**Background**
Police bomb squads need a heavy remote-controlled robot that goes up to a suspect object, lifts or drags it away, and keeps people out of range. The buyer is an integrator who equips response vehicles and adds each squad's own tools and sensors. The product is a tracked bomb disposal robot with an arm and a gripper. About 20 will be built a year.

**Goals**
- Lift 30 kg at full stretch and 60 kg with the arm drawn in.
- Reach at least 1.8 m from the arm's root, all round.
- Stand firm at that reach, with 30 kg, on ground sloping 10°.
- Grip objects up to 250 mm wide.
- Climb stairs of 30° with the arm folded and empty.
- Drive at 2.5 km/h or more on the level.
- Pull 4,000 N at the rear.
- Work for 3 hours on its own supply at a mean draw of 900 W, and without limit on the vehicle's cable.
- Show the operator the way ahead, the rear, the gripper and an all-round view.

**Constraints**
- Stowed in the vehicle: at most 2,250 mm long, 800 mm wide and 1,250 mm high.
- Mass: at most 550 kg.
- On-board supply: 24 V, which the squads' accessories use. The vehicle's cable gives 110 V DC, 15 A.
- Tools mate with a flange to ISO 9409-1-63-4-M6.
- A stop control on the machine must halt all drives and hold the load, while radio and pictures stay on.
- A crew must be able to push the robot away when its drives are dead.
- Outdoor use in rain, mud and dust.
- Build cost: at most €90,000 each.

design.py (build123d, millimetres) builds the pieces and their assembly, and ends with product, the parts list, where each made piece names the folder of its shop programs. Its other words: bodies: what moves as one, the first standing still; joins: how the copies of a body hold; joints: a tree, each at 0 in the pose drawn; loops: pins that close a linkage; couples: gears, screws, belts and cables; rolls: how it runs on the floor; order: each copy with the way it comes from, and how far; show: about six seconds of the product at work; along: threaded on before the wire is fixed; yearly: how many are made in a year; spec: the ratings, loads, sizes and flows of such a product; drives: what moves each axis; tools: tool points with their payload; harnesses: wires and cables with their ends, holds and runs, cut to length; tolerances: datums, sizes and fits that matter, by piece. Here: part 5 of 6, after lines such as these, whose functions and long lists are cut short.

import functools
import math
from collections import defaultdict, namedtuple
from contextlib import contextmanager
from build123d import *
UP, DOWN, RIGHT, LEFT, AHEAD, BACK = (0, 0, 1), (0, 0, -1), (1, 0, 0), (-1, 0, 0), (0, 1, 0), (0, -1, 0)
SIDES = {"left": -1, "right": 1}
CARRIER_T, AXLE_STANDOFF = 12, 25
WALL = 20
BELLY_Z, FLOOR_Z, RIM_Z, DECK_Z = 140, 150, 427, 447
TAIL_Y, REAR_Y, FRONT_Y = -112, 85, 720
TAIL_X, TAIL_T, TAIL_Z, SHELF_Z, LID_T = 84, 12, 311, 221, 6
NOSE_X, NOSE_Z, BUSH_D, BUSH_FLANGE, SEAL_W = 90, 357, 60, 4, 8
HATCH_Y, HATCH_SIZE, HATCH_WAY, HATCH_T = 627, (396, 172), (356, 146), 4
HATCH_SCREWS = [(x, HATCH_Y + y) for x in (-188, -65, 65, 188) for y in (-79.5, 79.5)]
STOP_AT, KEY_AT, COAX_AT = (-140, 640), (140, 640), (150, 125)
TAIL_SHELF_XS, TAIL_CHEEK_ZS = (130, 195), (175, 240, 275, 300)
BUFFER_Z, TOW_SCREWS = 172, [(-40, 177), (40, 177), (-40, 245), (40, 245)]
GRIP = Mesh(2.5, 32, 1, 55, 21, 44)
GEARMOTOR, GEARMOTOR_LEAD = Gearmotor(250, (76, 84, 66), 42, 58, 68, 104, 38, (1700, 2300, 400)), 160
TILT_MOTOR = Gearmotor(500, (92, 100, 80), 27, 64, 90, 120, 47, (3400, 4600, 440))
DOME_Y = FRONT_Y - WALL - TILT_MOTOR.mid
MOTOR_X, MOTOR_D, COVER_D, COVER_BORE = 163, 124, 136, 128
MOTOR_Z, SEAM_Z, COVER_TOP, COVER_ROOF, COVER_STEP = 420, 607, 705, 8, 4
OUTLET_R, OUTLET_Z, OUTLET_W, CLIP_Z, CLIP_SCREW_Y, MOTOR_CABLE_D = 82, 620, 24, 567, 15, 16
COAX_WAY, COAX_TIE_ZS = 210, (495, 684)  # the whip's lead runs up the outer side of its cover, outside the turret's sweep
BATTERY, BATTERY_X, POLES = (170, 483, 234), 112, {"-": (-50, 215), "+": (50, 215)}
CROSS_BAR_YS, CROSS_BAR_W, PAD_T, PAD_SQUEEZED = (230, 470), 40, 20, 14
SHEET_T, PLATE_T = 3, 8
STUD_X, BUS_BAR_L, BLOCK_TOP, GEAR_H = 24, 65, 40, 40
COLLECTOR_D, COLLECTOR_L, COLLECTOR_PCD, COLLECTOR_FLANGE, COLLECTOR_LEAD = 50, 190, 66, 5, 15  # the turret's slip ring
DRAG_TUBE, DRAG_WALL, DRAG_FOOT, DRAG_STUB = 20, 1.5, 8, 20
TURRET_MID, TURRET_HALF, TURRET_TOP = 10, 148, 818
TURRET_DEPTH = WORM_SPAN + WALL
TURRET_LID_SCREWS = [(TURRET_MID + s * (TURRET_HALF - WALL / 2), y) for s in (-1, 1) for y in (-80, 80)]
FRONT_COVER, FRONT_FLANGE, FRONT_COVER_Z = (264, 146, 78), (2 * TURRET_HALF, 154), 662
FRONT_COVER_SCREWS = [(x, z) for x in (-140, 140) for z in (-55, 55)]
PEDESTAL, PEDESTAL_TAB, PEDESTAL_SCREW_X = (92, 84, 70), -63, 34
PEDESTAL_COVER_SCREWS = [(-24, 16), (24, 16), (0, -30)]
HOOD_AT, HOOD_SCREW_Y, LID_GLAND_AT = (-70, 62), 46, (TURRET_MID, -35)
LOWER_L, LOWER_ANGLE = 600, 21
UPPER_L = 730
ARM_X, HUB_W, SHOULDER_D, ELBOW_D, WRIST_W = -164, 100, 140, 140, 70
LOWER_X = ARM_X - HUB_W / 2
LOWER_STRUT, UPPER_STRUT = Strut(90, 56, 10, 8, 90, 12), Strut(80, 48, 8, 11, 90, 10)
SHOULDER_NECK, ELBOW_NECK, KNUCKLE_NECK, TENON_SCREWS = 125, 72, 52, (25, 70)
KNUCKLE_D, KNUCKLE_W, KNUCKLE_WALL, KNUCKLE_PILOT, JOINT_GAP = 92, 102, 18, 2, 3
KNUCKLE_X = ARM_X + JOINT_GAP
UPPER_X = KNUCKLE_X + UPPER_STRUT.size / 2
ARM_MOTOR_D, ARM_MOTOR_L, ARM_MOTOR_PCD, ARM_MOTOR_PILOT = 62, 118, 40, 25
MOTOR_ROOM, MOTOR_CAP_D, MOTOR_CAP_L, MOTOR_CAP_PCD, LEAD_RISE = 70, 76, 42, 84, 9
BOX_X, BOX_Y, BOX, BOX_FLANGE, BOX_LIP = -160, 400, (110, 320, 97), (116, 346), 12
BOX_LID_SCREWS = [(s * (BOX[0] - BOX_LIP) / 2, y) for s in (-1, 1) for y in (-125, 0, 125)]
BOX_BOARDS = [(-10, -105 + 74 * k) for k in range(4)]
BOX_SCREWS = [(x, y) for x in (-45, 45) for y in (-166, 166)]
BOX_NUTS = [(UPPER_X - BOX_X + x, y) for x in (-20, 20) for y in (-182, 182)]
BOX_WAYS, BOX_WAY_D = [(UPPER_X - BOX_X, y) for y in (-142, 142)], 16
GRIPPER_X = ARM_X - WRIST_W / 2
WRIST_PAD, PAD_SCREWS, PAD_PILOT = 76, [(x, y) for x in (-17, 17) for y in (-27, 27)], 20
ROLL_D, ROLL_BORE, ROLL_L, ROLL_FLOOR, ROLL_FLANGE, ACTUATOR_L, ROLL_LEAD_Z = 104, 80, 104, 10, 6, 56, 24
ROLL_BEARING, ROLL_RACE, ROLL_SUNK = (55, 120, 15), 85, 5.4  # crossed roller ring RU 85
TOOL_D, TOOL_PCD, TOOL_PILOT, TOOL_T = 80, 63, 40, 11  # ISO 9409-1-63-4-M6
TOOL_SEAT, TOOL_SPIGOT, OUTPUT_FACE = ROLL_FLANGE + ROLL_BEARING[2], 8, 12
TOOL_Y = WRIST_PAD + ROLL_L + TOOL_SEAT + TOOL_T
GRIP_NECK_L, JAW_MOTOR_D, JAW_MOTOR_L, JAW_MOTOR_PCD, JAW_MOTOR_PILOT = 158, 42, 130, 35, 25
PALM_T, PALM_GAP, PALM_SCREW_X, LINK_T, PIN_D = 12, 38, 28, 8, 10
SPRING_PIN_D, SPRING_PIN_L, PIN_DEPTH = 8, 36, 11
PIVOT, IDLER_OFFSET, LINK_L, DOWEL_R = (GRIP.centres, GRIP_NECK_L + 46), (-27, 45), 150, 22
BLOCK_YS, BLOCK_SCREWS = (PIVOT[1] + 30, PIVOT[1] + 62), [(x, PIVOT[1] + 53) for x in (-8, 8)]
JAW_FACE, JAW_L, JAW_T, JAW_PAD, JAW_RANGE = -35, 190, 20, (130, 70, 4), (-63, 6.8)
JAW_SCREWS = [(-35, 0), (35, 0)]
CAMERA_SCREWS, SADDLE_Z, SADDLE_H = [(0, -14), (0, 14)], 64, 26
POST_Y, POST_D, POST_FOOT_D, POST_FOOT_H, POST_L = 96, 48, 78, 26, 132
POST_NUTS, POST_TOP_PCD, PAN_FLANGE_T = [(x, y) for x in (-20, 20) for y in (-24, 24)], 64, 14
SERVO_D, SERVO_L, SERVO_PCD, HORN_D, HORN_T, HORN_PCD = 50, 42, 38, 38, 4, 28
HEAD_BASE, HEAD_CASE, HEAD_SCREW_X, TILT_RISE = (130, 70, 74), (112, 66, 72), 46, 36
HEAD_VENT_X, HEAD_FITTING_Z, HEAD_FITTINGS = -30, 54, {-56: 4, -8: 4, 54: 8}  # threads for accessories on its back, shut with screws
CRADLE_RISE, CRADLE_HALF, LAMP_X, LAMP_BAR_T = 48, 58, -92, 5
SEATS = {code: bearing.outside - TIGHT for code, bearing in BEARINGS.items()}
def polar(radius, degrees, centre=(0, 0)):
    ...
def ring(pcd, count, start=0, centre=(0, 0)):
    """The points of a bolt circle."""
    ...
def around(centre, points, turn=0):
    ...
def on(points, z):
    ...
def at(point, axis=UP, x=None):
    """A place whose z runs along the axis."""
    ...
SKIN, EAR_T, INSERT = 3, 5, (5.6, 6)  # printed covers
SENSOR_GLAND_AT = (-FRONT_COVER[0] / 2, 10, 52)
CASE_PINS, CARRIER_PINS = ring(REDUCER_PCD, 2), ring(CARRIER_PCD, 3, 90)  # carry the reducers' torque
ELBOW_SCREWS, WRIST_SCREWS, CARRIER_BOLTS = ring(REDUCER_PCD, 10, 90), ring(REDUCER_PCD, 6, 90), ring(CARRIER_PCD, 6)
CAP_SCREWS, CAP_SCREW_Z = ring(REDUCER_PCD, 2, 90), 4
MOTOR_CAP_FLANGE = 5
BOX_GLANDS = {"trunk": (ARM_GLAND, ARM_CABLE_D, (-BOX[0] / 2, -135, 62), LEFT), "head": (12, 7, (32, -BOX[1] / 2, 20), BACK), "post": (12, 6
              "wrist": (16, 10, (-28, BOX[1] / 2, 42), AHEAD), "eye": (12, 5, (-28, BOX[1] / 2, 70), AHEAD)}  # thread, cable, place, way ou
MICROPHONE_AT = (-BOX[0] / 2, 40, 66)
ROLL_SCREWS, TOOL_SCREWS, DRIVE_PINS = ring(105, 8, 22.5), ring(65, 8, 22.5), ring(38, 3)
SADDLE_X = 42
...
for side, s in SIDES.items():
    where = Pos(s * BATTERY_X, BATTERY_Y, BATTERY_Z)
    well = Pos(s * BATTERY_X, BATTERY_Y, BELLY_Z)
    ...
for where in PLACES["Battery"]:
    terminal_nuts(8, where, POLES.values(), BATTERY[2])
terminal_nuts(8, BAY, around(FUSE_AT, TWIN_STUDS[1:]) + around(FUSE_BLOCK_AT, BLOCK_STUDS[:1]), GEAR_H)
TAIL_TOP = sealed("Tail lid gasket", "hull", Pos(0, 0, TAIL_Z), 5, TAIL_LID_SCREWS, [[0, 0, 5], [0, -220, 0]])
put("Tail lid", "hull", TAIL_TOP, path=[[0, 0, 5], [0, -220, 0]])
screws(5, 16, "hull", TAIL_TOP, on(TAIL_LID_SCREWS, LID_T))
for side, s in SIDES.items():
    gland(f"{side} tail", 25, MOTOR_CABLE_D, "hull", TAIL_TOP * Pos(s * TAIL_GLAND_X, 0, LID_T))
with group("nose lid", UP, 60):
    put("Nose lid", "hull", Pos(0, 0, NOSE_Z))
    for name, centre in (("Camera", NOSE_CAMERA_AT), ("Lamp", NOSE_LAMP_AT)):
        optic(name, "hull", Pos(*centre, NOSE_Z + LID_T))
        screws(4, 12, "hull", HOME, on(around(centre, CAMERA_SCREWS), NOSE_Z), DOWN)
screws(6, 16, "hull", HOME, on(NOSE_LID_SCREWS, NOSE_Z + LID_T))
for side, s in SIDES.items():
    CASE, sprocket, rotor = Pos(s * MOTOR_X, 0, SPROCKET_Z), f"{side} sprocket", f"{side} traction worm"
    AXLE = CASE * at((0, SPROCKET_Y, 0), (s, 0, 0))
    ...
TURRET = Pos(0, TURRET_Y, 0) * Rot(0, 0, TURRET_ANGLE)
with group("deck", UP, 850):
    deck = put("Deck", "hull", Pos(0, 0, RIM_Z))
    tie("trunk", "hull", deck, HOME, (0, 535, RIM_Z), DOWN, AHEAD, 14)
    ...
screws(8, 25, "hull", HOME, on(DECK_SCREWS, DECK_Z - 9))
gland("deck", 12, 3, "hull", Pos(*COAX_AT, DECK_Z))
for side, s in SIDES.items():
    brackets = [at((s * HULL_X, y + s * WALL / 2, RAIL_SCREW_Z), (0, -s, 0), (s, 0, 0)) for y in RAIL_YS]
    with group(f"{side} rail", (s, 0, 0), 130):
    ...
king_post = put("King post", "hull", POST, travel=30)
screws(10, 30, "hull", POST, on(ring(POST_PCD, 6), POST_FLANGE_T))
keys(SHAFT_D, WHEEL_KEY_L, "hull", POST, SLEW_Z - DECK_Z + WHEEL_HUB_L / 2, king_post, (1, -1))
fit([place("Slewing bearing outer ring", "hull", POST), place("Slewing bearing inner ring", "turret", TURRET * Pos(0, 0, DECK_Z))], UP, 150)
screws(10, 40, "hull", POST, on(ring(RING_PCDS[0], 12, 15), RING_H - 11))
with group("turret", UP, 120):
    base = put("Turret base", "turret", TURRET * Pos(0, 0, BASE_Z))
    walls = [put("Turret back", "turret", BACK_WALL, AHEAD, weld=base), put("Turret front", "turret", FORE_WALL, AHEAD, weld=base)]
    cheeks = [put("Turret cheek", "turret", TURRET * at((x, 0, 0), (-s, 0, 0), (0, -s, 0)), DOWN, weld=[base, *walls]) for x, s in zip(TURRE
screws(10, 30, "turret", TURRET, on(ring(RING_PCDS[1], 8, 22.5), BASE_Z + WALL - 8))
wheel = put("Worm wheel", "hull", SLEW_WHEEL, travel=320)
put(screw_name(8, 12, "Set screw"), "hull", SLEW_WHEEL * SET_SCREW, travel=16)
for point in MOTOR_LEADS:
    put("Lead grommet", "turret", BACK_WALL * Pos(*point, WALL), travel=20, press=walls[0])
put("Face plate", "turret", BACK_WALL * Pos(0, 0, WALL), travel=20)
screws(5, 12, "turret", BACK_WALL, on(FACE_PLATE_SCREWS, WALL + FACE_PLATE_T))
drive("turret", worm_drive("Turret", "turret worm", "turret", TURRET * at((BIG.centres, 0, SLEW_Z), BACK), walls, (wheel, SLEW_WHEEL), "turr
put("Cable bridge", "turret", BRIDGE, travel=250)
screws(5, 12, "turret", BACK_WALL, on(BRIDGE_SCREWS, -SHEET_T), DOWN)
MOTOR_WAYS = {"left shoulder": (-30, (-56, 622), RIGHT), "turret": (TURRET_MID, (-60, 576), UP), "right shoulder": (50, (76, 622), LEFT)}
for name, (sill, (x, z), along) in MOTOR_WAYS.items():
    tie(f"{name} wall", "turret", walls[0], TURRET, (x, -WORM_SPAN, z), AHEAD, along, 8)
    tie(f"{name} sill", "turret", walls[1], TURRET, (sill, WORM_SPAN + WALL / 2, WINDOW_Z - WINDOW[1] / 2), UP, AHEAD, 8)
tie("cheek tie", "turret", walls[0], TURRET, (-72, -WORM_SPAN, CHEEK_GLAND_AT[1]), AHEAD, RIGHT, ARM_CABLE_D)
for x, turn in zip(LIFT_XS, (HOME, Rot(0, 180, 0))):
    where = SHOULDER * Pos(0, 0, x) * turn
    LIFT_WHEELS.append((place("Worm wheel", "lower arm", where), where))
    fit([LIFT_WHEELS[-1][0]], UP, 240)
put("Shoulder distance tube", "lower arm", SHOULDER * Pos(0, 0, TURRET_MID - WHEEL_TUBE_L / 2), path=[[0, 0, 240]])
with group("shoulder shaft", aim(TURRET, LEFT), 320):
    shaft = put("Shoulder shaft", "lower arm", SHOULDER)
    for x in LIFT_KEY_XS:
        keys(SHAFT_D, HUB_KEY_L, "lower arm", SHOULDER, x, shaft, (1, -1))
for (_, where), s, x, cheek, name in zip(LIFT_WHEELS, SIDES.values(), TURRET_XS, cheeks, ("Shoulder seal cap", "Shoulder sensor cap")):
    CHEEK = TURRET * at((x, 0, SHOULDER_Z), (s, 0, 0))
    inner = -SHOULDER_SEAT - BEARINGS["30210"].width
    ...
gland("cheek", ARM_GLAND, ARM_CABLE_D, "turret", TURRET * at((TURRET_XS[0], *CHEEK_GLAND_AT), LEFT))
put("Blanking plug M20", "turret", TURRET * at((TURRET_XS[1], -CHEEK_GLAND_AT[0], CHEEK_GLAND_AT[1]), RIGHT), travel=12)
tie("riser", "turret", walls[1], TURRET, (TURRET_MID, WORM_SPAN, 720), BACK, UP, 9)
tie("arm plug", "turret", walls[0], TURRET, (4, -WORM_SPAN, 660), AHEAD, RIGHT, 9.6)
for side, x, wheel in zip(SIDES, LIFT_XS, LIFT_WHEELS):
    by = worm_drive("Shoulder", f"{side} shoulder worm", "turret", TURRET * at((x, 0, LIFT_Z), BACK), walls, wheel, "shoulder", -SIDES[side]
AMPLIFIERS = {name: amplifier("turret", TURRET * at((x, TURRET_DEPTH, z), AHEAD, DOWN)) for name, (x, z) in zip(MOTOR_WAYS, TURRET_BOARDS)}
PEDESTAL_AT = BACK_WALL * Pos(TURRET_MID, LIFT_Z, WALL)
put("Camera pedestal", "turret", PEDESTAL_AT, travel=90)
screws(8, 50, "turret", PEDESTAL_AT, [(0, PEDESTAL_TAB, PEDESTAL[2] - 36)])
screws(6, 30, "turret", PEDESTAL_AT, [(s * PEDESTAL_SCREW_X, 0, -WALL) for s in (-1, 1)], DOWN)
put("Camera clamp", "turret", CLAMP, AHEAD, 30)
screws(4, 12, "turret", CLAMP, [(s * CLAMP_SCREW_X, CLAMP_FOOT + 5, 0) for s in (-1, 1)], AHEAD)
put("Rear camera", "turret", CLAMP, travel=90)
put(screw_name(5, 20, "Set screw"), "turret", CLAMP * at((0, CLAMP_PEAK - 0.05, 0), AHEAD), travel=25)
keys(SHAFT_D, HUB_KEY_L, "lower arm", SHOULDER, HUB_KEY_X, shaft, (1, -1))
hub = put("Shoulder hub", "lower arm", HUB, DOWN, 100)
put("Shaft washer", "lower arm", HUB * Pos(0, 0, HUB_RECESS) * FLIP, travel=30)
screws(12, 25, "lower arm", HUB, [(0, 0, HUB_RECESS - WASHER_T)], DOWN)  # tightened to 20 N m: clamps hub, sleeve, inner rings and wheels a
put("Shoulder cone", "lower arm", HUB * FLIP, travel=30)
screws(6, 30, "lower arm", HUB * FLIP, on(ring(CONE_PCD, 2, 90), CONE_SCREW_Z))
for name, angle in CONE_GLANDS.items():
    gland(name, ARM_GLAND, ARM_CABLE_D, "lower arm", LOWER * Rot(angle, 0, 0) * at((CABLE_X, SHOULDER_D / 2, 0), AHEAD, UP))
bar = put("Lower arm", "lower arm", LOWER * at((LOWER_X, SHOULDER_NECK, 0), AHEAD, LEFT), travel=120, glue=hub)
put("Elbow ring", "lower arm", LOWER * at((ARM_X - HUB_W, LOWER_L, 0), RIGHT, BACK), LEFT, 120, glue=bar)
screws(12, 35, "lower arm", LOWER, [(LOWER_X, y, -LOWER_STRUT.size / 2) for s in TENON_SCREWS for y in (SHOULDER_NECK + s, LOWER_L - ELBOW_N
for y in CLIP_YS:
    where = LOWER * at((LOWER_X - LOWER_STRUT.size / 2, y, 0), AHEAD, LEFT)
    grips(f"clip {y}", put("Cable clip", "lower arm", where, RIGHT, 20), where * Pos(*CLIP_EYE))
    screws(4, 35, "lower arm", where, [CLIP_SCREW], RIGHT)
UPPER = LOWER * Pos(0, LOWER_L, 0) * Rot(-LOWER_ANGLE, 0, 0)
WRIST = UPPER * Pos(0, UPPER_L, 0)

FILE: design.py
def knuckle(joint, where):
    """A knuckle with its motor and cap."""
    barrel = put("Knuckle", "upper arm", where)
    for point in on(CARRIER_PINS, KNUCKLE_PILOT + PIN_DEPTH):
        put("Spring pin", "upper arm", where * Pos(*point) * FLIP, travel=20, press=barrel)
    seat = where * Pos(0, 0, KNUCKLE_WALL)
    motor = [place(f"{joint} motor stator", "upper arm", seat), place(f"{joint} motor rotor", f"{joint.lower()} rotor", seat)]
    fit(motor, aim(where), 140)
    screws(5, 16, "upper arm", where, on(ring(ARM_MOTOR_PCD, 3, 30), KNUCKLE_PILOT + 8), DOWN)
    put("Arm motor cap", "upper arm", where * Pos(0, 0, KNUCKLE_W), travel=50)
    screws(4, 12, "upper arm", where, on(ring(MOTOR_CAP_PCD, 3, 60), KNUCKLE_W + MOTOR_CAP_FLANGE))
    return motor


def reducer(joint, body, seat, case, spin=HOME):
    """Goes into the ring of the other link. seat: where its carrier lies; gives its input, carrier and case."""
    parts = [place(f"{joint} reducer {part}", *carried) for part, carried in (("input", (f"{joint.lower()} rotor", seat * spin)), ("carrier", ("upper arm", seat)), ("case", (body, case)))]
    fit(parts, aim(seat, DOWN if joint == "Elbow" else UP), 90)
    return parts


def geared_rotor(joint, name, where, sense, between):
    rotor = f"{joint.lower()} rotor"
    hinge(rotor, "upper arm", rotor, where * Pos(0, 0, KNUCKLE_WALL))
    COUPLES.append({"follows": rotor, "drive": name, "ratio": sense * ARM_JOINTS[joint][0], "between": between, "unit": True})


def fasten_case(joint, body, case, face, points, capped=True):
    """Screws and pins a reducer's flange to its ring; the cap's screws take two of the holes."""
    screws(6, 20, body, face, [(x, y, -FLANGE_SUNK) for x, y in points if abs(x) > 1 or not capped])
    for point in CASE_PINS:
        put("Spring pin", body, face * FLIP * Pos(*point), DOWN, 50, press=[case, f"{joint} ring-1"])


def close_reducer(length, carrier, flange, body, cap):
    """Bolts the carrier to the knuckle, and puts the cap on the flange."""
    screws(8, length, "upper arm", carrier, on(CARRIER_BOLTS, -CARRIER_SUNK))
    put(cap, body, flange, travel=30)
    screws(6, 30, body, flange, on(CAP_SCREWS, CAP_SCREW_Z))


ELBOW_KNUCKLE, WRIST_KNUCKLE = UPPER * side_plane(KNUCKLE_X), WRIST * at((KNUCKLE_X, 0, 0), RIGHT, BACK)
hinge("elbow", "lower arm", "upper arm", UPPER * Pos(LOWER_X, 0, 0), RIGHT, range=[LOWER_ANGLE - 150, LOWER_ANGLE + 10])
seat = ELBOW_KNUCKLE * Pos(0, 0, KNUCKLE_PILOT) * FLIP
case, BACK_TO_BACK, FLANGE_FACE = seat * Rot(0, 0, -LOWER_ANGLE), Pos(0, 0, 2 * ELBOW_CARRIER_L) * Rot(0, 180, 0), Pos(0, 0, CASE_BACK) * FLIP
inner = reducer("Elbow", "lower arm", seat, case)
fasten_case("Elbow", "lower arm", inner[2], case * FLANGE_FACE, ELBOW_SCREWS, capped=False)
put("Input link", "elbow rotor", seat * Pos(0, 0, ELBOW_CARRIER_L), travel=80)
for x, y in CARRIER_PINS:
    put("Spring pin", "upper arm", seat * Pos(x, -y, ELBOW_CARRIER_L - SPRING_PIN_L / 2), travel=80, press=inner[1])
# The pair is matched in length; the outer one's input is turned until its case lines up with the pin holes, so that both share the load
outer = reducer("Elbow", "lower arm", seat * BACK_TO_BACK, case * BACK_TO_BACK, Rot(0, 0, 180))
fasten_case("Elbow", "lower arm", outer[2], case * BACK_TO_BACK * FLANGE_FACE, ELBOW_SCREWS)
geared_rotor("Elbow", "elbow", ELBOW_KNUCKLE, -1, inner[:2])
with group("elbow knuckle", aim(UPPER, RIGHT), 40):
    drive("elbow", knuckle("Elbow", ELBOW_KNUCKLE), 670, 1200, 10)  # 0.42 N m x 2700 x 0.6
close_reducer(130, seat * BACK_TO_BACK * FLIP, case * BACK_TO_BACK * FLANGE_FACE, "lower arm", "Elbow cone")
BACKBONE = UPPER * Pos(UPPER_X, 0, UPPER_STRUT.size / 2)
BOX_BASE = UPPER * Pos(BOX_X, BOX_Y, UPPER_STRUT.size / 2)
put("Upper arm", "upper arm", UPPER * at((UPPER_X, KNUCKLE_NECK, 0), AHEAD, LEFT), travel=110)
for where in sorted([BACKBONE * Pos(x, POST_Y + y) for x, y in POST_NUTS] + [BOX_BASE * Pos(*point) for point in BOX_NUTS], key=lambda w: w.position.Y):
    put("Slot nut", "upper arm", where, AHEAD, UPPER_L)
with group("wrist knuckle", aim(UPPER, AHEAD), 110):
    drive("wrist pitch", knuckle("Wrist", WRIST_KNUCKLE), 450, 800, 15)
JOINS.extend([f"Knuckle-{k}", "Upper arm-1", "glue"] for k in (1, 2))
screws(10, 30, "upper arm", UPPER, [(UPPER_X, KNUCKLE_NECK + s, -UPPER_STRUT.size / 2) for s in TENON_SCREWS], DOWN)
screws(10, 30, "upper arm", UPPER, [(UPPER_X, UPPER_L - KNUCKLE_NECK - s, UPPER_STRUT.size / 2) for s in TENON_SCREWS])
hinge("wrist pitch", "upper arm", "wrist", WRIST * Pos(GRIPPER_X, 0, 0), RIGHT, range=[-90, 90])
with group("wrist", aim(UPPER, LEFT), 40):
    put("Wrist ring", "wrist", WRIST * side_plane(ARM_X - WRIST_W))
    seat = WRIST_KNUCKLE * Pos(0, 0, KNUCKLE_PILOT) * FLIP
    parts, end = reducer("Wrist", "wrist", seat, seat), seat * Pos(0, 0, CASE_BACK + WRIST_CARRIER_L)
    fasten_case("Wrist", "wrist", parts[2], end, WRIST_SCREWS)
geared_rotor("Wrist", "wrist pitch", WRIST_KNUCKLE, 1, parts[::2])
close_reducer(90, seat * Pos(0, 0, WRIST_CARRIER_L), end, "wrist", "Wrist cap")

ROLL = WRIST * at((GRIPPER_X, WRIST_PAD, 0), AHEAD, LEFT)
ACTUATOR = ROLL * Pos(0, 0, ROLL_L)
put("Roll housing", "wrist", ROLL, travel=20)
screws(8, 25, "wrist", ROLL, on(PAD_SCREWS, ROLL_FLOOR))
gland("roll", 16, 10, "wrist", ROLL * at((ROLL_D / 2, 0, ROLL_LEAD_Z), RIGHT))
with group("roll actuator", aim(ROLL), 80):
    by = [place("Roll actuator", "wrist", ACTUATOR), place("Roll actuator output", "gripper", ACTUATOR)]
    fit(by)
    for point in on(DRIVE_PINS, OUTPUT_FACE - 8):
        put("Dowel 6x16", "gripper", ACTUATOR * Pos(*point), travel=20, press=by[1])
    rear = ACTUATOR * Pos(0, 0, -ACTUATOR_L)
    fit([place("Slip ring stator", "wrist", rear), place("Slip ring rotor", "gripper", rear)], aim(rear, DOWN), 50)
    JOINS.append(["Slip ring rotor-1", by[1], "press"])
    screws(3, 8, "wrist", rear, on(ring(34, 2, 90), -2), DOWN)
where = ACTUATOR * Pos(0, 0, ROLL_FLANGE)
fit([place("Roll bearing outer ring", "wrist", where), place("Roll bearing inner ring", "gripper", where)], aim(ROLL), 30)
screws(5, 25, "wrist", ACTUATOR, on(ROLL_SCREWS, TOOL_SEAT - ROLL_SUNK))
tool_flange = put("Tool flange", "gripper", ACTUATOR * Pos(0, 0, TOOL_SEAT), travel=20)
screws(5, 16, "gripper", ACTUATOR, on(TOOL_SCREWS, TOOL_SEAT + TOOL_T - ROLL_SUNK))
hinge("wrist roll", "wrist", "gripper", ACTUATOR)
drive("wrist roll", by, 50, 100, 30)
SADDLE = ROLL * Pos(0, 0, SADDLE_Z)
EYE = WRIST * Pos(GRIPPER_X - SADDLE_X, WRIST_PAD + SADDLE_Z, ROLL_D / 2 + SADDLE_H)
with group("gripper camera", aim(SADDLE, AHEAD), 30):
    put("Camera saddle", "wrist", SADDLE)
    optic("Camera", "wrist", EYE)
    screws(4, 12, "wrist", EYE, on(CAMERA_SCREWS, -6), DOWN)
screws(4, 25, "wrist", SADDLE, [(0, ROLL_D / 2 + SADDLE_H - 6, s * 14) for s in (-1, 1)], AHEAD)

# Gripper
HAND = WRIST * Pos(GRIPPER_X, TOOL_Y, 0)
GRIP_NECK = HAND * at((0, 0, 0), AHEAD, LEFT)
neck_dowel = put("Dowel 6x16", "gripper", GRIP_NECK * Pos(0, TOOL_PCD / 2, -7), travel=20, press=tool_flange)
with group("gripper neck", aim(GRIP_NECK), 30):
    put("Gripper neck", "gripper", GRIP_NECK)
    seat = GRIP_NECK * Pos(0, 0, JAW_MOTOR_Z)
    with group("jaw motor", aim(seat), JAW_MOTOR_L + 20):
        put("Motor plate", "gripper", seat)
        by = [place("Grip gearmotor", "gripper", seat), place("Grip gearmotor shaft", "gripper worm", seat * Rot(0, 0, 90))]
        fit(by, aim(seat, DOWN), JAW_SHAFT_L + 10)
        screws(4, 12, "gripper", seat, on(ring(JAW_MOTOR_PCD, 4, 45), PLATE_T - 4))
    screws(4, 16, "gripper", seat, on(MOTOR_PLATE_SCREWS, PLATE_T))
screws(6, 20, "gripper", GRIP_NECK, on(ring(TOOL_PCD, 4, 45), NECK_FLANGE_T), after=from_aside)
put("Thrust bearing", "gripper", seat * Pos(0, 0, PLATE_T), travel=50)
keys(JAW_SHAFT_D, JAW_KEY_L, "gripper worm", seat * Rot(0, 0, 90), JAW_KEY_Z, by[1])

GRIP_WORM = HAND * at((0, PIVOT[1], 0), AHEAD, UP)
worm = put("Gripper worm", "gripper worm", GRIP_WORM, travel=40)
hinge("gripper worm", "gripper", "gripper worm", GRIP_WORM)
for z in (-PALM_GAP / 2 - PALM_T, PALM_GAP / 2):
    put("Palm plate", "gripper", HAND * Pos(0, 0, z), (0, 0, math.copysign(1, z)), 60)
screws(6, 35, "gripper", GRIP_NECK, on(PALM_SCREWS, GRIP_NECK_L - NECK_HEAD_T), DOWN, from_aside)
put("Thrust bearing", "gripper", HAND * at((0, BLOCK_YS[0] - THRUST_T, 0), AHEAD), travel=50)
with group("thrust block", aim(HAND, AHEAD), 50):
    put("Worm bush", "gripper", HAND * at((0, BLOCK_YS[0], 0), AHEAD), DOWN, 20, press=put("Thrust block", "gripper", HAND))
for s in (-1, 1):
    screws(6, 25, "gripper", HAND, on(BLOCK_SCREWS, s * (PALM_GAP / 2 + PALM_T)), (0, 0, s))


def pin(name, body, where):
    top = where * Pos(0, 0, PIN_GRIPS[name] / 2) * FLIP
    copy = put(name, body, top, DOWN, PIN_GRIPS[name] + 10)
    put("E clip", body, top * Pos(0, 0, PIN_GRIPS[name] + CLIP_PLAY + 0.05) * Rot(0, 0, 90), LEFT, 20, snap=copy)


LINK_ZS = (-GRIP.face / 2 - LINK_T, GRIP.face / 2)
for side, s in SIDES.items():
    lever, guide, jaw = f"{side} drive link", f"{side} guide link", f"{side} jaw"
    A, B = (HAND * Pos(s * x, y) for x, y in (PIVOT, IDLER))
    with group(lever, aim(HAND, (s, 0, 0)), 90):
        gear = put("Half gear", lever, A * Rot(0, 0, 90 + 90 * s - 90 / GRIP.teeth))
        links = [put("Drive link", lever, A * Pos(0, 0, z), (0, 0, math.copysign(1, z)), 20) for z in LINK_ZS]
        for point in LINK_DOWELS:
            put("Spring pin", lever, A * Pos(*point, LINK_ZS[0] + 0.5), travel=40, press=[gear, *links])
    ORDER[-2:], later = [], ORDER[-2:]
    for name, z in (("Guide link", LINK_ZS[0]), ("Link spacer", -GRIP.face / 2), ("Guide link", LINK_ZS[1])):
        put(name, guide, B * Pos(0, 0, z), (s, 0, 0), 70)
    ORDER.extend(later)
    for where in (A, B):
        pin("Palm pin", "gripper", where)
    JAW = A * Pos(0, LINK_L) * Rot(0, 90 - 90 * s, 0)
    with group(jaw, aim(HAND, AHEAD), 180):
        finger = put("Jaw", jaw, JAW)
        seat = JAW * at((JAW_SEAT, PAD_Y, 0), LEFT)
        plate = put("Jaw plate", jaw, seat, travel=20)
        screws(5, 12, jaw, seat, on(JAW_SCREWS, PLATE_T - 5))
        put("Jaw pad", jaw, seat * Pos(0, 0, PLATE_T), travel=10, glue=plate)
        if s > 0:
            put("Distance feeler", jaw, JAW * at(FEELER_AT, AHEAD), travel=20, press=finger)
    for where in (A, B):
        pin("Jaw pin", jaw, where * Pos(0, LINK_L))
    name = "jaws" if s > 0 else lever
    hinge(name, "gripper", lever, A, **({"range": list(JAW_RANGE)} if s > 0 else {}))
    hinge(guide, "gripper", guide, B)
    hinge(jaw, lever, jaw, A * Pos(0, LINK_L))
    LOOPS.append({"between": [jaw, guide], "at": spot(B, 0, LINK_L, 0), "axis": aim(HAND)})
    if s > 0:
        COUPLES.insert(0, {"follows": "gripper worm", "drive": "jaws", "ratio": GRIP.teeth, "between": [worm, gear]})
    else:
        COUPLES.append({"follows": lever, "drive": "gripper worm", "ratio": -1 / GRIP.teeth, "between": [gear, worm]})
drive("jaws", by, 200, 300, 5, False)

# Arm box
put("Arm box base", "upper arm", BOX_BASE, travel=30)
screws(6, 16, "upper arm", BOX_BASE, on(BOX_NUTS, LID_T))
for point in on(BOX_WAYS, LID_T):
    put("Box grommet", "upper arm", BOX_BASE * Pos(*point), travel=20, press="Arm box base-1")
for name, centre in zip(("elbow", "jaws", "wrist roll", "wrist pitch"), BOX_BOARDS):
    AMPLIFIERS[name] = amplifier("upper arm", BOX_BASE * Pos(*centre, LID_T))
ARM_BOX = sealed("Arm box gasket", "upper arm", BOX_BASE * Pos(0, 0, LID_T), 5, BOX_SCREWS)
with group("arm box", aim(ARM_BOX), 110):
    box = put("Arm box", "upper arm", ARM_BOX)
    for point in on(BOX_LID_SCREWS, BOX[2]):
        put("Threaded insert", "upper arm", ARM_BOX * Pos(*point), travel=10, press=box)
    for name, (m, bore, point, out) in BOX_GLANDS.items():
        gland(f"box {name}", m, bore, "upper arm", ARM_BOX * at(point, out), SKIN)
    where = ARM_BOX * at(MICROPHONE_AT, LEFT)
    put("Microphone", "upper arm", where, travel=20)
    put("Panel nut M12", "upper arm", where * Pos(0, 0, -SKIN) * FLIP, travel=20)
screws(5, 12, "upper arm", ARM_BOX, on(BOX_SCREWS, EAR_T))

# Camera head
MAST = BACKBONE * Pos(0, POST_Y)
PAN = MAST * Pos(0, 0, POST_L + PAN_FLANGE_T)
HEAD = PAN * Pos(0, 0, SERVO_L + HORN_T)
CRADLE = HEAD * Pos(0, 0, HEAD_BASE[2] + TILT_RISE)
HEAD_AXIS = CRADLE * side_plane(0)
put("Camera post", "upper arm", MAST, travel=30)
screws(6, 35, "upper arm", MAST, on(POST_NUTS, POST_FOOT_H), after=from_aside)
tie("head tie", "upper arm", "Upper arm-1", MAST, (-29, 62, 0), UP, (-0.8, -0.6, 0), 7)
with group("pan servo", aim(MAST), 30):
    put("Pan flange", "upper arm", MAST * Pos(0, 0, POST_L))
    by = [place("Camera servo", "upper arm", PAN), place("Camera servo output", "camera head", PAN)]
    fit(by, aim(PAN), 20)
    screws(4, 12, "upper arm", PAN, on(ring(SERVO_PCD, 3, 90), 8 - PAN_FLANGE_T), DOWN)
screws(5, 16, "upper arm", MAST, on(ring(POST_TOP_PCD, 4), POST_L - POST_TOP_T), DOWN, from_aside)
hinge("camera pan", "upper arm", "camera head", PAN * Pos(0, 0, SERVO_L - 4), range=[-180, 180])
drive("camera pan", by, 3, 6, 40, False)
put("Head base", "camera head", HEAD, travel=20)
screws(4, 12, "camera head", HEAD, on(ring(HORN_PCD, 3, 90), HEAD_FLOOR))
for x, m in HEAD_FITTINGS.items():
    screws(m, 8, "camera head", HEAD, [(x, -HEAD_BASE[1] / 2, HEAD_FITTING_Z)], BACK)
head_breather = put("Breather plug", "camera head", HEAD * at((HEAD_VENT_X, -HEAD_BASE[1] / 2, HEAD_FITTING_Z), BACK), travel=15)
TILT_SERVO = HEAD_AXIS * Pos(0, 0, SERVO_SEAT) * Rot(0, 180, 0)
with group("tilt servo", aim(MAST), 30):
    case = put("Head case", "camera head", HEAD_AXIS)
    by = [place("Camera servo", "camera head", TILT_SERVO), place("Camera servo output", "camera", TILT_SERVO)]
    fit(by, aim(TILT_SERVO), 60)
    screws(4, 30, "camera head", HEAD_AXIS, on(ring(SERVO_PCD, 3, 90), SERVO_SEAT + 24))
    put(f"Lip seal {SERVO_D}", "camera head", HEAD_AXIS * Pos(0, 0, SERVO_SEAL[1] - SEAL_W - HEAD_CASE[0] / 2), DOWN, 20, press=case)
screws(5, 60, "camera head", HEAD, [(HEAD_SCREW_X - 12, s * 24, HEAD_BASE[2] + HEAD_CASE[2] - 22) for s in (-1, 1)])
BAR = CRADLE * Pos(0, 0, CRADLE_RISE + SHEET_T)
with group("camera", aim(MAST), 90):
    put("Tilt cradle", "camera", CRADLE)
    put("Lamp bar", "camera", BAR, travel=20)
    for name, x, length, z in (("Main camera", 12, 16, -SHEET_T), ("Lamp", LAMP_X, 12, 0)):
        optic(name, "camera", BAR * Pos(x, 0, LAMP_BAR_T))
        screws(4, length, "camera", BAR, on(around((x, 0), CAMERA_SCREWS), z), DOWN)
screws(4, 10, "camera", HEAD_AXIS, on(ring(HORN_PCD, 3, 90), -CRADLE_HALF - SHEET_T), DOWN)
put("Tilt pivot", "camera head", HEAD_AXIS * Pos(0, 0, HEAD_CASE[0] / 2), travel=20)
screws(6, 20, "camera head", HEAD_AXIS, [(0, 0, HEAD_CASE[0] / 2 + TILT_PIVOT_L + 3)])
hinge("camera tilt", "camera head", "camera", CRADLE, RIGHT, range=[-90, 90])
drive("camera tilt", by, 3, 6, 30, False)

# Covers, once the wiring is in
terminal_nuts(8, DRIVER, SUPPLY_STUDS.values(), DRIVER_H)
terminal_nuts(6, DRIVER, DRIVER_STUDS.values(), DRIVER_H)
TAIL = wall_plane(TAIL_Y)
put("Tail plate", "hull", TAIL, travel=30)
screws(8, 25, "hull", TAIL, [(s * x, SHELF_Z - WALL / 2, TAIL_T) for s in (-1, 1) for x in TAIL_SHELF_XS])
screws(6, 25, "hull", TAIL, [(s * (TAIL_X - TAIL_T / 2), z, TAIL_T) for s in (-1, 1) for z in TAIL_CHEEK_ZS])
for s in SIDES.values():
    put("Tail buffer", "hull", TAIL * Pos(s * MOTOR_X, BUFFER_Z, TAIL_T), travel=20)
with group("tow fitting", BACK, 30):
    plate = put("Tow plate", "hull", TAIL * Pos(0, 0, TAIL_T))
    put("Tow eye", "hull", at((CARRIER_T / 2, TAIL_Y - TAIL_T - PLATE_T, 214), LEFT, BACK), RIGHT, weld=plate)
screws(8, 20, "hull", TAIL, on(TOW_SCREWS, TAIL_T + PLATE_T))
HATCH = sealed("Hatch gasket", "hull", Pos(0, 0, DECK_Z), 5, HATCH_SCREWS)
with group("hatch", UP, 60):
    put("Hatch dome", "hull", HATCH * Pos(0, DOME_Y, HATCH_T), travel=20, weld=put("Hatch", "hull", HATCH))
    for names, centre in ((("Emergency stop switch", "Emergency stop button"), STOP_AT), (("Key switch",), KEY_AT)):
        fit([place(name, "hull", HATCH * Pos(*centre, HATCH_T)) for name in names], UP, 40)
        put("Panel nut M22", "hull", HATCH * Pos(*centre) * FLIP, travel=40)
screws(5, 16, "hull", HATCH, on(HATCH_SCREWS, HATCH_T))
with group("video switch", aim(PEDESTAL_AT), 40):
    lid = put("Pedestal cover", "turret", PEDESTAL_AT * Pos(0, 0, PEDESTAL[2]))
    put("Video switch", "turret", PEDESTAL_AT * Pos(0, 0, PEDESTAL[2]) * FLIP, travel=20, glue=lid)
screws(4, 10, "turret", PEDESTAL_AT, on(PEDESTAL_COVER_SCREWS, PEDESTAL[2] + SHEET_T))
FORE = sealed("Amplifier cover gasket", "turret", TURRET * at((TURRET_MID, TURRET_DEPTH, FRONT_COVER_Z), AHEAD, LEFT), 5, FRONT_COVER_SCREWS)
with group("amplifier cover", aim(FORE), 90):
    put("Amplifier cover", "turret", FORE)
    gland("sensor gland", 12, 4, "turret", FORE * at(SENSOR_GLAND_AT, LEFT), SKIN)
screws(5, 16, "turret", FORE, on(FRONT_COVER_SCREWS, EAR_T))
UNDER_CAMERA = [[0, 0, 5], [300 * v for v in aim(TURRET, AHEAD)]]
where = sealed("Turret lid gasket", "turret", TURRET * Pos(0, 0, TURRET_TOP), 6, TURRET_LID_SCREWS, UNDER_CAMERA)
ROOF = where * Pos(0, 0, LID_T)
put("Turret lid", "turret", where, path=UNDER_CAMERA)
screws(6, 20, "turret", ROOF, on(TURRET_LID_SCREWS, 0))
put("Breather plug", "turret", ROOF * Pos(*HOOD_AT), travel=15)  # lets the turret and the hull breathe
gland("roof", 12, 4, "turret", ROOF * Pos(*LID_GLAND_AT))
put("Breather hood", "turret", ROOF * Pos(*HOOD_AT), travel=30)
screws(5, 10, "turret", ROOF * Pos(*HOOD_AT), [(0, s * HOOD_SCREW_Y, EAR_T) for s in (-1, 1)])
where = sealed("Arm box lid gasket", "upper arm", ARM_BOX * Pos(0, 0, BOX[2]), 4, BOX_LID_SCREWS)
put("Arm box lid", "upper arm", where, travel=20)
screws(4, 10, "upper arm", where, on(BOX_LID_SCREWS, SHEET_T))

# ---------------------------------------------------------------- Wiring
# Rails
#   BAT       24 V from the two batteries in series, 200 A main fuse; the tether (110 V, 11 A) feeds it through the charger and a 50 A fuse, 40 A
#   +24V      BAT behind the contactor: the traction amplifier, 2 x 82 A, and a fuse and a pair of wires for each other amplifier:
#             30 A for tilt (26 A); 15 A for turret, each shoulder motor (13 A each), elbow and wrist pitch (10 A each); 5 A for the jaws, and for the wrist roll with the two camera servos
#             The controller charges it through 4.7 ohm and a 5 A fuse (RAIL) before the contactor closes; the traction amplifier's chopper holds it under 30 V, harness "brake resistor"
#   control   BAT behind a 7.5 A fuse and the key: controller board, contactor coil, traction brakes and lamps, 4.8 A; each lamp has a 1.5 A fuse on the board
#   +12V      controller board, 2 A: radio, and nose camera behind a 0.5 A fuse, 1 A;  +12V_ARM, 2 A: video switch, three cameras and microphone, 0.9 A
#   ENABLE    control behind the stop button, a relay beside the contactor's coil and a 3 A fuse: the traction amplifier's enable, and the only feed of its brakes, 1.7 A
#   BRAKE+    each other amplifier, +24V behind a fuse of its own: its brake
#   +5V       each amplifier, 1 A: its encoder and angle sensor
# Drivers
#   traction motors with brakes and encoders: traction amplifier, harnesses "left traction" and "right traction"
#   tilt motor with brake and encoder: tilt amplifier, harness "tilt motor"
#   turret, both shoulder, elbow and wrist pitch motors with brakes and encoders: an axis amplifier and a harness each
#   wrist roll, and jaws through the slip ring: axis amplifiers in the arm box, harnesses "arm" and "jaws"
#   pan and tilt servos: their own drivers on the bus, harnesses "arm" and "tilt servo"
#   shoulder angle sensor: the right shoulder's amplifier, harness "angle sensor"
#   cameras and microphone: coax to the radio, the upper cameras through the video switch, harnesses "arm", "turret", "trunk", "nose" and "radio"
#   encoders: RS-485 with a checksum, on twisted pairs whose screen lies on GND at the amplifier
#   stop button: in series with the contactor's coil and the traction brakes, harness "hatch"; without power all brakes close
#   contactor's auxiliary contact: controller board, harness "control supply"
# Currents are those at rated torque; peaks of up to twice as much last seconds, and the control program keeps the sum of all drives under the main fuse

HARNESSES = []
COLOURS = {"+24V": "red", "BAT": "red", "GND": "black", "+12V": "orange", "+12V_ARM": "orange", "NOSE_12V": "orange", "NOSE_24V": "red", "HEAD_24V": "red", "CANH": "yellow", "CANL": "green"}
MOTOR_NETS, ENCODER_NETS = "MOTOR_A BRAKE+ BRAKE MOTOR_B".split(), "+5V ENC_A ENC_B GND".split()


def frame_of(copy):
    name, number = copy.rsplit("-", 1)
    return PLACES[name][int(number) - 1]


def end_on(copy, by, point, out, row=None, **more):
    """A plug, terminal or lead on a bought unit, in the unit's own frame."""
    where = frame_of(copy)
    return {"on": copy, "by": by, "at": spot(where, *point), "out": aim(where, out), **({"row": aim(where, row)} if row else {}), **more}


def lug(copy, m, stud, height, out):
    return end_on(copy, f"ring M{m}", (*stud, height + STUD_BOSS), out, UP)


def controller(ref):
    return {"board": "Controller board-1", "ref": ref, "keyed": "by the branch's length", "fitted_in_place": True}


def axis_plug(name, ref):
    return {"board": AMPLIFIERS[name][0], "ref": ref, "keyed": "by the branch's length", "fitted_in_place": True, **({"amps": 13} if ref != "J3" else {})}  # Mini-Fit Plus contacts


def fork(frame, point, along):
    return {"at": spot(frame, *point), "along": aim(frame, along)}


def run(frame, *stations, **words):
    """Ends and holds by name, free lengths, and points in the frame."""
    return {"via": [spot(frame, *s) if isinstance(s, tuple) else s for s in stations], **words}


def wire(net, chain, size="AWG24", amps=0.1):
    """One wire from each pin of the chain to the next."""
    pins = chain.split()
    return [[net, a, b, f"{size} {COLOURS.get(net, 'white')} silicone", amps] for a, b in zip(pins, pins[1:])]


def straight(nets, a, b, size="AWG24", amps=0.1):
    """Pin 1 to pin 1, and so on."""
    return [w for k, net in enumerate(nets.split(), 1) for w in wire(net, f"{a}.{k} {b}.{k}", size, amps)]


def motor_wires(a, b, size, amps):
    return [w for k, net in enumerate(MOTOR_NETS, 1) for w in wire(net, f"{a}.{k} {b}.{k}", *((size, amps) if "MOTOR" in net else ("AWG24", 0.4)))]


def encoder(a, b, first=5):
    """One pair for the supply, and one for the RS-485 line."""
    cores = [[net, str(pin), str(pin), COLOURS.get(net, "white"), 0.1] for pin, net in enumerate(ENCODER_NETS, first)]
    return [{"kind": "2x2x0.14 screened twisted pair robot cable", "d": 4, "from": a, "to": b, "cores": cores}]


def twin(kind, d, nets, chain):
    """A cable of two conductors from each pin of the chain, and the pin after it, to the next."""
    stops = [(end, int(pin)) for end, pin in (stop.split(".") for stop in chain.split())]
    return [{"kind": kind, "d": d, "from": a, "to": b, "cores": [[net, str(p + k), str(q + k), COLOURS.get(net, "white"), 0.1] for k, net in enumerate(nets)]} for (a, p), (b, q) in zip(stops, stops[1:])]


def bus(chain):
    return twin("2x0.14 twisted pair", 2.6, ("CANH", "CANL"), chain)


def coax(net, chain):
    return twin("2x0.14 miniature 75 ohm coax", 2, (net, f"{net}_SCREEN"), chain)


def robot_cable(kind, d, a, b, nets, heavy={}):
    """A jacketed cable, pin 1 to pin 1 and so on. heavy: the size and current of its thicker cores."""
    cores = [[net, str(k), str(k), COLOURS.get(net, "white") + heavy.get(k, ("", 0))[0], heavy.get(k, ("", 0.9))[1]] for k, net in enumerate(nets.split(), 1)]
    return {"kind": f"{kind} robot cable", "d": d, "from": a, "to": b, "cores": cores}


def harness(name, after, ends, runs, *wires, forks={}, **more):
    names = {s for r in runs for s in r["via"] if isinstance(s, str)}
    holds = {key: hold for key, hold in HOLDS.items() if key in names - set(ends)}
    HARNESSES.append({"name": name, "after": after, "ends": ends, "holds": {**holds, **forks}, "runs": runs, "wires": sum(wires, []), **more})


# Hull
OPEN_HULL, LOADED_HULL, LAST = HOLDS["bus"]["tie"], HOLDS[f"coax {CROSS_BAR_YS[1]}"]["tie"], "Tilt pivot-1"
pole = lambda number, sign, out: lug(f"Battery-{number}", 8, POLES[sign], BATTERY[2], out)
BATTERY_WIRE, CONTROL_WIRE, TILT_WIRE, BATTERIES_IN = ("50 mm2", 190), ("AWG18", 4.8), ("AWG10", 26), "@right battery tray"
harness("battery link", BATTERIES_IN, {"a": pole(1, "+", RIGHT), "b": pole(2, "-", LEFT)}, [run(HOME, "a", 106, "b")], wire("MID", "a.1 b.1", *BATTERY_WIRE))
harness("battery plus", BATTERIES_IN, {"a": pole(2, "+", (0.4, 0.9, 0)), "b": lug("Main fuse-1", 8, TWIN_STUDS[1], GEAR_H, RIGHT)}, [run(HOME, "a", 106, (177, 618, 384), "b", cover="red sleeve")], wire("BAT", "a.1 b.1", *BATTERY_WIRE))
harness("battery minus", BATTERIES_IN, {"a": pole(1, "-", (0.8, 0.6, 0)), "b": lug("Fuse block-1", 8, BLOCK_STUDS[0], GEAR_H, (-0.8, -0.6, 0))},
        [run(HOME, "a", 355, (-90, 604, 368), (-35, 606, 300), (-5, 612, 235), (25, 645, 218), "b")], wire("GND", "a.1 b.1", *BATTERY_WIRE))
harness("traction supply", OPEN_HULL,
        {"plus": lug("Fuse block-1", 8, BLOCK_STUDS[3], GEAR_H, LEFT), "minus": lug("Fuse block-1", 8, BLOCK_STUDS[2], GEAR_H, LEFT),
         **{name: lug("Traction amplifier-1", 8, stud, DRIVER_H, AHEAD) for name, stud in SUPPLY_STUDS.items()}},
        [run(HOME, "plus", 180, (50, 632, 168), "aisle front"), run(HOME, "minus", 150, (20, 628, 188), "aisle front"), run(HOME, "aisle front", 275, "aisle rear", 184, "tail sill", cover="braid"),
         *[run(HOME, "tail sill", 68, name) for name in SUPPLY_STUDS]],
        wire("+24V", "plus.1 in.1", "50 mm2", 164), wire("GND", "minus.1 return.1", "50 mm2", 164))

harness("brake resistor", OPEN_HULL, {"resistor": end_on("Brake resistor-1", "lead", (0, 0, RESISTOR[2]), UP), "chopper": end_on("Traction amplifier-1", "screw", (0, -25, DRIVER_H), UP, RIGHT, pitch=10)},
        [run(HOME, "resistor", 160, (0, -5, 255), "chopper")], straight("+24V DUMP", "resistor", "chopper", "AWG10", 21))
harness("control supply", OPEN_HULL,
        {"board": controller("J1"), "fuse": end_on("Main fuse-1", "spade 6.3", (0, 0, GEAR_H), UP), "coil": end_on("Contactor-1", "lead", (0, 10, GEAR_H), UP),
         "minus": end_on("Fuse block-1", "spade 6.3", (0, 46, GEAR_H), UP), "rail": end_on("Fuse block-1", "spade 6.3", (0, 32, GEAR_H), UP)},
        [run(HOME, "board", 155, (-70, 610, 398), "fork"), run(HOME, "fork", 140, (80, 600, 400), "fuse"), run(HOME, "fork", 165, (85, 610, 360), "coil"),
         run(HOME, "fork", 210, (62, 602, 360), (100, 615, 280), "minus"), run(HOME, "fork", 225, (60, 600, 355), (96, 608, 268), "rail")],
        wire("BAT", "board.1 fuse.1", *CONTROL_WIRE), wire("GND", "board.2 minus.1", *CONTROL_WIRE), wire("RAIL", "board.7 rail.1", "AWG20", 0.5),
        *[wire(net, f"board.{k + 2} coil.{k}", "AWG20", 0.3) for k, net in enumerate(("COIL+", "COIL-", "CLOSED", "GND"), 1)],
        forks={"fork": fork(HOME, (10, 592, 408), RIGHT)})
harness("radio", OPEN_HULL, {"board": controller("J4"), "radio": end_on("Radio-1", "Micro-Fit 2x5", (25, 0, SIDE_UNIT[2]), UP, AHEAD)},
        [run(HOME, "board", 110, (-148, 640, 305), (-135, 645, 275), "radio", cover="ties")], straight("+12V GND", "board", "radio", amps=0.9),
        cables=bus("board.3 radio.3") + coax("VIDEO1", "board.5 radio.5") + coax("VIDEO2", "board.7 radio.7") + coax("AUDIO", "board.9 radio.9"))
on_tilt_amplifier = lambda by, x, y, **more: end_on("Tilt amplifier-1", by, (x, y, TILT_DRIVER[2]), UP, RIGHT, **more)
harness("tilt supply", OPEN_HULL, {"fuse": end_on("Fuse block-1", "screw", (-40, 0, 18), LEFT, AHEAD, pitch=10), "tilt": end_on("Tilt amplifier-1", "screw", (TILT_DRIVER[0] / 2, 0, 18), RIGHT, AHEAD, pitch=10)},
        [run(HOME, "fuse", 137, "tilt")], straight("+24V GND", "fuse", "tilt", *TILT_WIRE))
harness("hull bus", OPEN_HULL, {"board": controller("J5"), "tilt": on_tilt_amplifier("Micro-Fit 2x1", 22, -15), "traction": end_on("Traction amplifier-1", "Micro-Fit 2x2", (0, 15, DRIVER_H), UP, RIGHT)},
        [run(HOME, "board", 165, (-100, 630, 295), (-85, 615, 240), "left"), run(HOME, "tilt", 75, (-75, 630, 195), "left"),
         run(HOME, "left", 330, (-16, 590, 205), (-14, 480, 200), "bus", cover="ties"), run(HOME, "bus", 380, (-4, 120, 228), (0, 40, 235), "traction", cover="ties")],
        wire("GND", "board.3 traction.3", "AWG20"), wire("ENABLE", "board.4 traction.4", "AWG20", 1.7), cables=bus("board.1 tilt.1 traction.1"),
        forks={"left": fork(HOME, (-50, 610, 208), RIGHT)})
harness("tilt motor", OPEN_HULL, {"power": on_tilt_amplifier("screw", 22, 20, pitch=10), "signals": on_tilt_amplifier("Micro-Fit 2x3", -8, 20), "motor": end_on("Tilt motor-1", "lead", (TILT_MOTOR.d / 2, -90, TILT_MOTOR.mid), RIGHT)},
        [run(HOME, "power", 75, "fork"), run(HOME, "signals", 85, "fork"), run(HOME, "fork", 125, (-72, 646, 355), "motor", cover="ties")],
        wire("MOTOR_A", "power.1 motor.7", *TILT_WIRE), wire("MOTOR_B", "power.2 motor.8", *TILT_WIRE), straight("BRAKE+ BRAKE", "signals", "motor", amps=0.6), cables=encoder("signals", "motor", 3),
        forks={"fork": fork(HOME, (-72, 636, 280), UP)})
harness("tether", LOADED_HULL, {"socket": end_on("Tether socket-1", "solder", (0, 0, -18), DOWN, AHEAD, pitch=4), "charger": end_on("Charger-1", "Mega-Fit 2x1", (40, -28, CHARGER_CASE[2]), UP, AHEAD, fitted_in_place=True),
                                "modem": end_on("Radio-1", "Micro-Fit 2x1", (SIDE_UNIT[0] / 2, -20, 16), RIGHT, AHEAD, fitted_in_place=True)},
        [run(HOME, "socket", 170, (-20, 145, 410), (20, 170, 412), f"tether {CROSS_BAR_YS[0]}", 243, f"tether {CROSS_BAR_YS[1]}", 295, (90, 585, 408), (108, 608, 335), (125, 620, 288), "charger", cover="braid"),
         run(HOME, f"tether {CROSS_BAR_YS[1]}", 395, (0, 535, 392), (-85, 590, 405), (-150, 635, 385), "modem", cover="twisted")],
        wire("+110V", "socket.1 charger.1", "AWG14", 11), wire("0V", "socket.2 charger.2", "AWG14", 11), wire("LINE_A", "socket.3 modem.1"), wire("LINE_B", "socket.4 modem.2"))
harness("charger plus", OPEN_HULL, {"charger": end_on("Charger-1", "lead", (CHARGER_CASE[0] / 2, 32, 18), RIGHT), "fuse": end_on("Main fuse-1", "screw", (40, 0, 18), RIGHT)},
        [run(HOME, "charger", 85, "fuse")], wire("BAT", "charger.1 fuse.1", "10 mm2", 40))
harness("charger minus", OPEN_HULL, {"charger": end_on("Charger-1", "lead", (-25, -32, CHARGER_CASE[2]), UP), "minus": end_on("Fuse block-1", "screw", (24, 0, GEAR_H), UP)},
        [run(HOME, "charger", 65, "minus")], wire("GND", "charger.1 minus.1", "10 mm2", 40))
harness("hatch", LAST, {"board": controller("J2"), "key": end_on("Key switch-1", "screw", (0, 0, -SWITCH_DEPTH), DOWN, AHEAD, pitch=8), "stop": end_on("Emergency stop switch-1", "screw", (0, 0, -SWITCH_DEPTH), DOWN, AHEAD, pitch=8)},
        [run(HOME, "board", 175, (-100, 630, 345), (-135, 625, 350), "stop"), run(HOME, "board", 390, (-90, 615, 365), (0, 598, 398), (90, 600, 360), (135, 625, 380), "key")],
        wire("KEY", "board.1 key.1", *CONTROL_WIRE), wire("BAT", "board.2 key.2", *CONTROL_WIRE), wire("+24V", "board.3 stop.1", "AWG18", 2), wire("COIL+", "board.4 stop.2", "AWG18", 2))


def optic_lead(copy, by="lead", **more):
    _, length, rise, front = OPTICS[copy.rsplit("-", 1)[0]]
    return end_on(copy, by, (0, front - length / 2, rise), BACK, **more)


harness("nose", "@nose lid", {"board": controller("J3"), "camera": optic_lead("Camera-1"), "lamp": optic_lead("Lamp-1")},
        [run(HOME, "board", 170, (-125, 645, 392), (-85, 650, 412), "nose", 75, "fork", cover="black sleeve"), run(HOME, "fork", 125, "camera", cover="black sleeve"), run(HOME, "fork", 85, "lamp", cover="black sleeve")],
        straight("NOSE_12V GND", "board", "camera"), wire("NOSE_24V", "board.5 lamp.1", amps=0.9), wire("NOSE_LAMP", "board.6 lamp.2", amps=0.9), cables=coax("VIDEO2", "board.3 camera.3"),
        forks={"fork": fork(HOME, (-55, 790, 400), (0.6, 0.8, 0))})
for y in CROSS_BAR_YS:
    HOLDS[f"coax {y}"]["after"] = LOADED_HULL
harness("antenna", HOLDS["deck"]["by"], {"radio": end_on("Radio-1", "SMA", (SIDE_UNIT[0] / 2, 28, 16), RIGHT, fitted_in_place=True), "base": end_on("Antenna base-1", "lead", (*polar(14, COAX_WAY), 6), (*polar(1, COAX_WAY), 0))},
        [run(HOME, "radio", 310, (-175, 615, 380), (-120, 590, 415), (-60, 520, 412), f"coax {CROSS_BAR_YS[1]}", 243, f"coax {CROSS_BAR_YS[0]}", 315, (0, 180, 418), (110, 170, 405), (148, 135, 405), "deck"),
         run(HOME, "deck", 148, (165, 108, 480), (214, 55, 476), "whip low", COAX_TIE_ZS[1] - COAX_TIE_ZS[0] + 1, "whip high", 105, (208, 33, 712), "base")],
        cables=[{"kind": "RG316D coax", "d": 3, "from": "radio", "to": "base"}])
for number, (side, s) in enumerate(SIDES.items(), 1):
    ends = {f"phase{k}": lug("Traction amplifier-1", 6, DRIVER_STUDS[f"{side[0].upper()}{k}"], DRIVER_H, AHEAD) for k in (1, 2)}
    ends["signals"] = end_on("Traction amplifier-1", "Micro-Fit 2x3", (s * 50, 46, DRIVER_H), UP, RIGHT, keyed="by the branch's length", fitted_in_place=True)
    harness(f"{side} traction", f"Motor cover cap-{number}", {**ends, "motor": end_on(f"Traction motor stator-{number}", "lead", (OUTLET_R, 0, OUTLET_Z - MOTOR_Z - 4), DOWN)},
            [run(HOME, name, 142 if name == "signals" else 170, f"{side} tail") for name in ends] + [run(HOME, f"{side} tail", 245, f"{side} clip", 50, "motor", cover="black sleeve")],
            wire("MOTOR_A", "phase1.1 motor.7", "16 mm2", 82), wire("MOTOR_B", "phase2.1 motor.8", "16 mm2", 82), straight("BRAKE+ BRAKE", "signals", "motor", amps=0.8), cables=encoder("signals", "motor", 3))

# Turret
for name, copy, inside, lead, way in (("left shoulder", "Shoulder motor-1", 218, 58, (-32, -65, 620)), ("turret", "Turret motor-1", 236, 64, (-45, -60, 603)), ("right shoulder", "Shoulder motor-2", 218, 58, (52, -65, 620))):
    HOLDS[f"{name} wall"]["after"] = HOLDS[f"{name} sill"]["after"] = HOLDS[f"{name} sill"]["tie"]
    harness(f"{name} motor", LAST, {"board": axis_plug(name, "J2"), "motor": end_on(copy, "lead", (0, -GEARMOTOR_LEAD, GEARMOTOR.mid - GEARMOTOR.d / 2), DOWN)},
            [run(TURRET, "board", 165, (1.7 * MOTOR_WAYS[name][0] - 7, 175, 632), f"{name} sill", inside, way, f"{name} wall", lead, "motor", cover="braid")], motor_wires("board", "motor", "AWG16", 13), cables=encoder("board", "motor"))
harness("angle sensor", LAST, {"board": axis_plug("right shoulder", "J3"), "sensor": end_on("Shoulder angle sensor-1", "lead", (12, 0, 7), RIGHT)},
        [run(TURRET, "board", 100, (100, 165, 680), "sensor gland", 180, (178, 140, 675), "sensor", cover="black sleeve")], straight("+5V ANGLE GND", "board", "sensor"))
inline = lambda out, **more: {"on": HOLDS["arm plug"]["tie"], "by": "Mini-Fit 2x10", "at": HOLDS["arm plug"]["at"], "out": aim(TURRET, out), "row": UP, "amps": 13, "fitted_in_place": True, **more}
# The fused pairs that pass the slip ring, in the order of its ways: wire and amps
FEEDS = {"left": ("AWG16", 13), "slew": ("AWG16", 13), "right": ("AWG16", 13), "elbow": ("AWG16", 10), "pitch": ("AWG16", 10), "roll_in": ("AWG20", 3.2), "jaws": ("AWG20", 2.5)}
TURRET_FEEDS, ARM_FEEDS = list(FEEDS)[:3], list(FEEDS)[3:]


def pair(a, first, b, second, size="AWG24", amps=0.9, nets=("+24V", "GND")):
    return [w for k, net in enumerate(nets) for w in wire(net, f"{a}.{first + k} {b}.{second + k}", size, amps)]


LOW_RAIL, LAMP_PAIR = {"nets": ("+12V_ARM", "GND")}, {"nets": ("HEAD_24V", "HEAD_LAMP")}
harness("trunk", HOLDS["deck"]["by"],
        {"ring": end_on("Turret slip ring stator-1", "lead", (0, COLLECTOR_D / 2, -COLLECTOR_LEAD), AHEAD), "board": controller("J6"),
         "fuses": end_on("Fuse block-1", "Mini-Fit 2x7", (-4, 10, GEAR_H), UP, RIGHT, amps=13)},
        [run(HOME, "ring", 138, "trunk", cover="braid"), run(HOME, "trunk", 305, (15, 600, 395), (55, 608, 300), (90, 612, 238), "fuses", cover="ties"), run(HOME, "trunk", 225, (-25, 600, 400), (-70, 620, 335), "board", cover="ties")],
        *[pair("fuses", 2 * k + 1, "ring", 2 * k + 1, *feed) for k, feed in enumerate(FEEDS.values())], pair("board", 1, "ring", 15, **LOW_RAIL), pair("board", 3, "ring", 17, **LAMP_PAIR),
        cables=bus("board.5 ring.19") + coax("VIDEO1", "board.7 ring.21") + coax("AUDIO", "board.9 ring.23"))
harness("turret", LAST,
        {"ring": end_on("Turret slip ring rotor-1", "lead", (0, 0, DRAG_FOOT + DRAG_STUB), UP), **{key: axis_plug(name, "J1") for key, name in zip(TURRET_FEEDS, MOTOR_WAYS)},
         "video": end_on("Video switch-1", "Micro-Fit 2x5", (0, 6, VIDEO_SWITCH[2]), UP, RIGHT, fitted_in_place=True), "arm": inline(RIGHT, mates="arm.turret")},
        [run(TURRET, "ring", 220, (0, 0, 596), (4, 14, 622), "front", cover="braid"),
         *[run(TURRET, "front", free, (x / 2, 115, 626), (x, 178, 640), key, cover="ties") for key, x, free in zip(TURRET_FEEDS, (-80, -8, 66), (205, 178, 188))],
         run(TURRET, "front", 112, (TURRET_MID, 85, 660), "riser", 128, (TURRET_MID + 5, 60, 772), "top"), run(TURRET, "top", 168, "video", cover="braid"), run(TURRET, "top", 205, (52, -55, 745), (64, -80, 690), "arm", cover="ties")],
        *[pair("ring", 2 * k + 1, key, 1, *FEEDS[key]) for k, key in enumerate(TURRET_FEEDS)], *[pair("ring", 2 * k + 7, "arm", 2 * k + 1, *FEEDS[key]) for k, key in enumerate(ARM_FEEDS)],
        pair("ring", 15, "video", 1, **LOW_RAIL), pair("video", 1, "arm", 9, **LOW_RAIL), pair("ring", 17, "arm", 11, **LAMP_PAIR),
        cables=bus("ring.19 left.3 slew.3 right.3 video.3 arm.13") + coax("VIDEO1", "ring.21 video.5") + coax("VIDEO_HEAD", "video.7 arm.15") + coax("VIDEO_HAND", "video.9 arm.17") + coax("AUDIO", "ring.23 arm.19"),
        forks={"front": fork(TURRET, (TURRET_MID, 50, 630), AHEAD), "top": fork(TURRET, (TURRET_MID + 10, 0, 778), BACK)})
harness("rear camera", LAST, {"video": end_on("Video switch-1", "Micro-Fit 2x2", (0, -8, VIDEO_SWITCH[2]), UP, RIGHT, fitted_in_place=True), "camera": end_on("Rear camera-1", "lead", (0, 0, REAR_CAMERA_ZS[0]), DOWN)},
        [run(TURRET, "video", 178, (TURRET_MID, -70, 785), "roof", 100, (TURRET_MID, -55, 866), "camera", cover="black sleeve")], pair("video", 1, "camera", 1, amps=0.2, **LOW_RAIL), cables=coax("VIDEO_REAR", "video.3 camera.3"))

# Arm; each joint motor's lead is threaded through its tenon as the motor goes in, and fished out of the profile before the grommet is set
for name, copy, (way_x, way_y), s, free in (("elbow", "Elbow motor stator-1", BOX_WAYS[0], -1, 380), ("wrist pitch", "Wrist motor stator-1", BOX_WAYS[1], 1, 310)):
    harness(f"{name} motor", copy, {"board": {**axis_plug(name, "J2"), "after": LAST}, "motor": end_on(copy, "lead", (ARM_MOTOR_D / 2 - 1, LEAD_RISE, UPPER_STRUT.size / 2 - KNUCKLE_WALL), RIGHT)},
            [run(ARM_BOX, "board", free, (way_x - 8, way_y - s * 14, 58), (way_x, way_y, 0), (way_x, way_y + s * 14, -38), "motor", cover="braid")], motor_wires("board", "motor", "AWG16", 10), cables=encoder("board", "motor"))
BOXED = {"elbow": "elbow", "jaws": "jaws", "roll_in": "wrist roll", "pitch": "wrist pitch"}
ARM_NETS = "+24V GND " * len(ARM_FEEDS) + "+12V_ARM GND HEAD_24V HEAD_LAMP CANH CANL " + " ".join(f"{net} {net}_SCREEN" for net in ("VIDEO_HEAD", "VIDEO_HAND", "AUDIO"))
ARM_POWER = {2 * k + pin: (f" {FEEDS[key][0]}", FEEDS[key][1]) for k, key in enumerate(ARM_FEEDS) for pin in (1, 2)}
HOLDS["cheek tie"]["after"] = HOLDS["arm plug"]["tie"]
in_box = lambda by, point, along: {"by": by, "body": "upper arm", **fork(ARM_BOX, point, along)}
# In the three hybrid cables the bus is a twisted pair, and each video signal and the sound has a screen of its own
# The trunk is 10.4 across its cores and 12 across its jacket, of a kind made for slow bends of four diameters, as the shoulder loop asks
harness("arm", LAST,
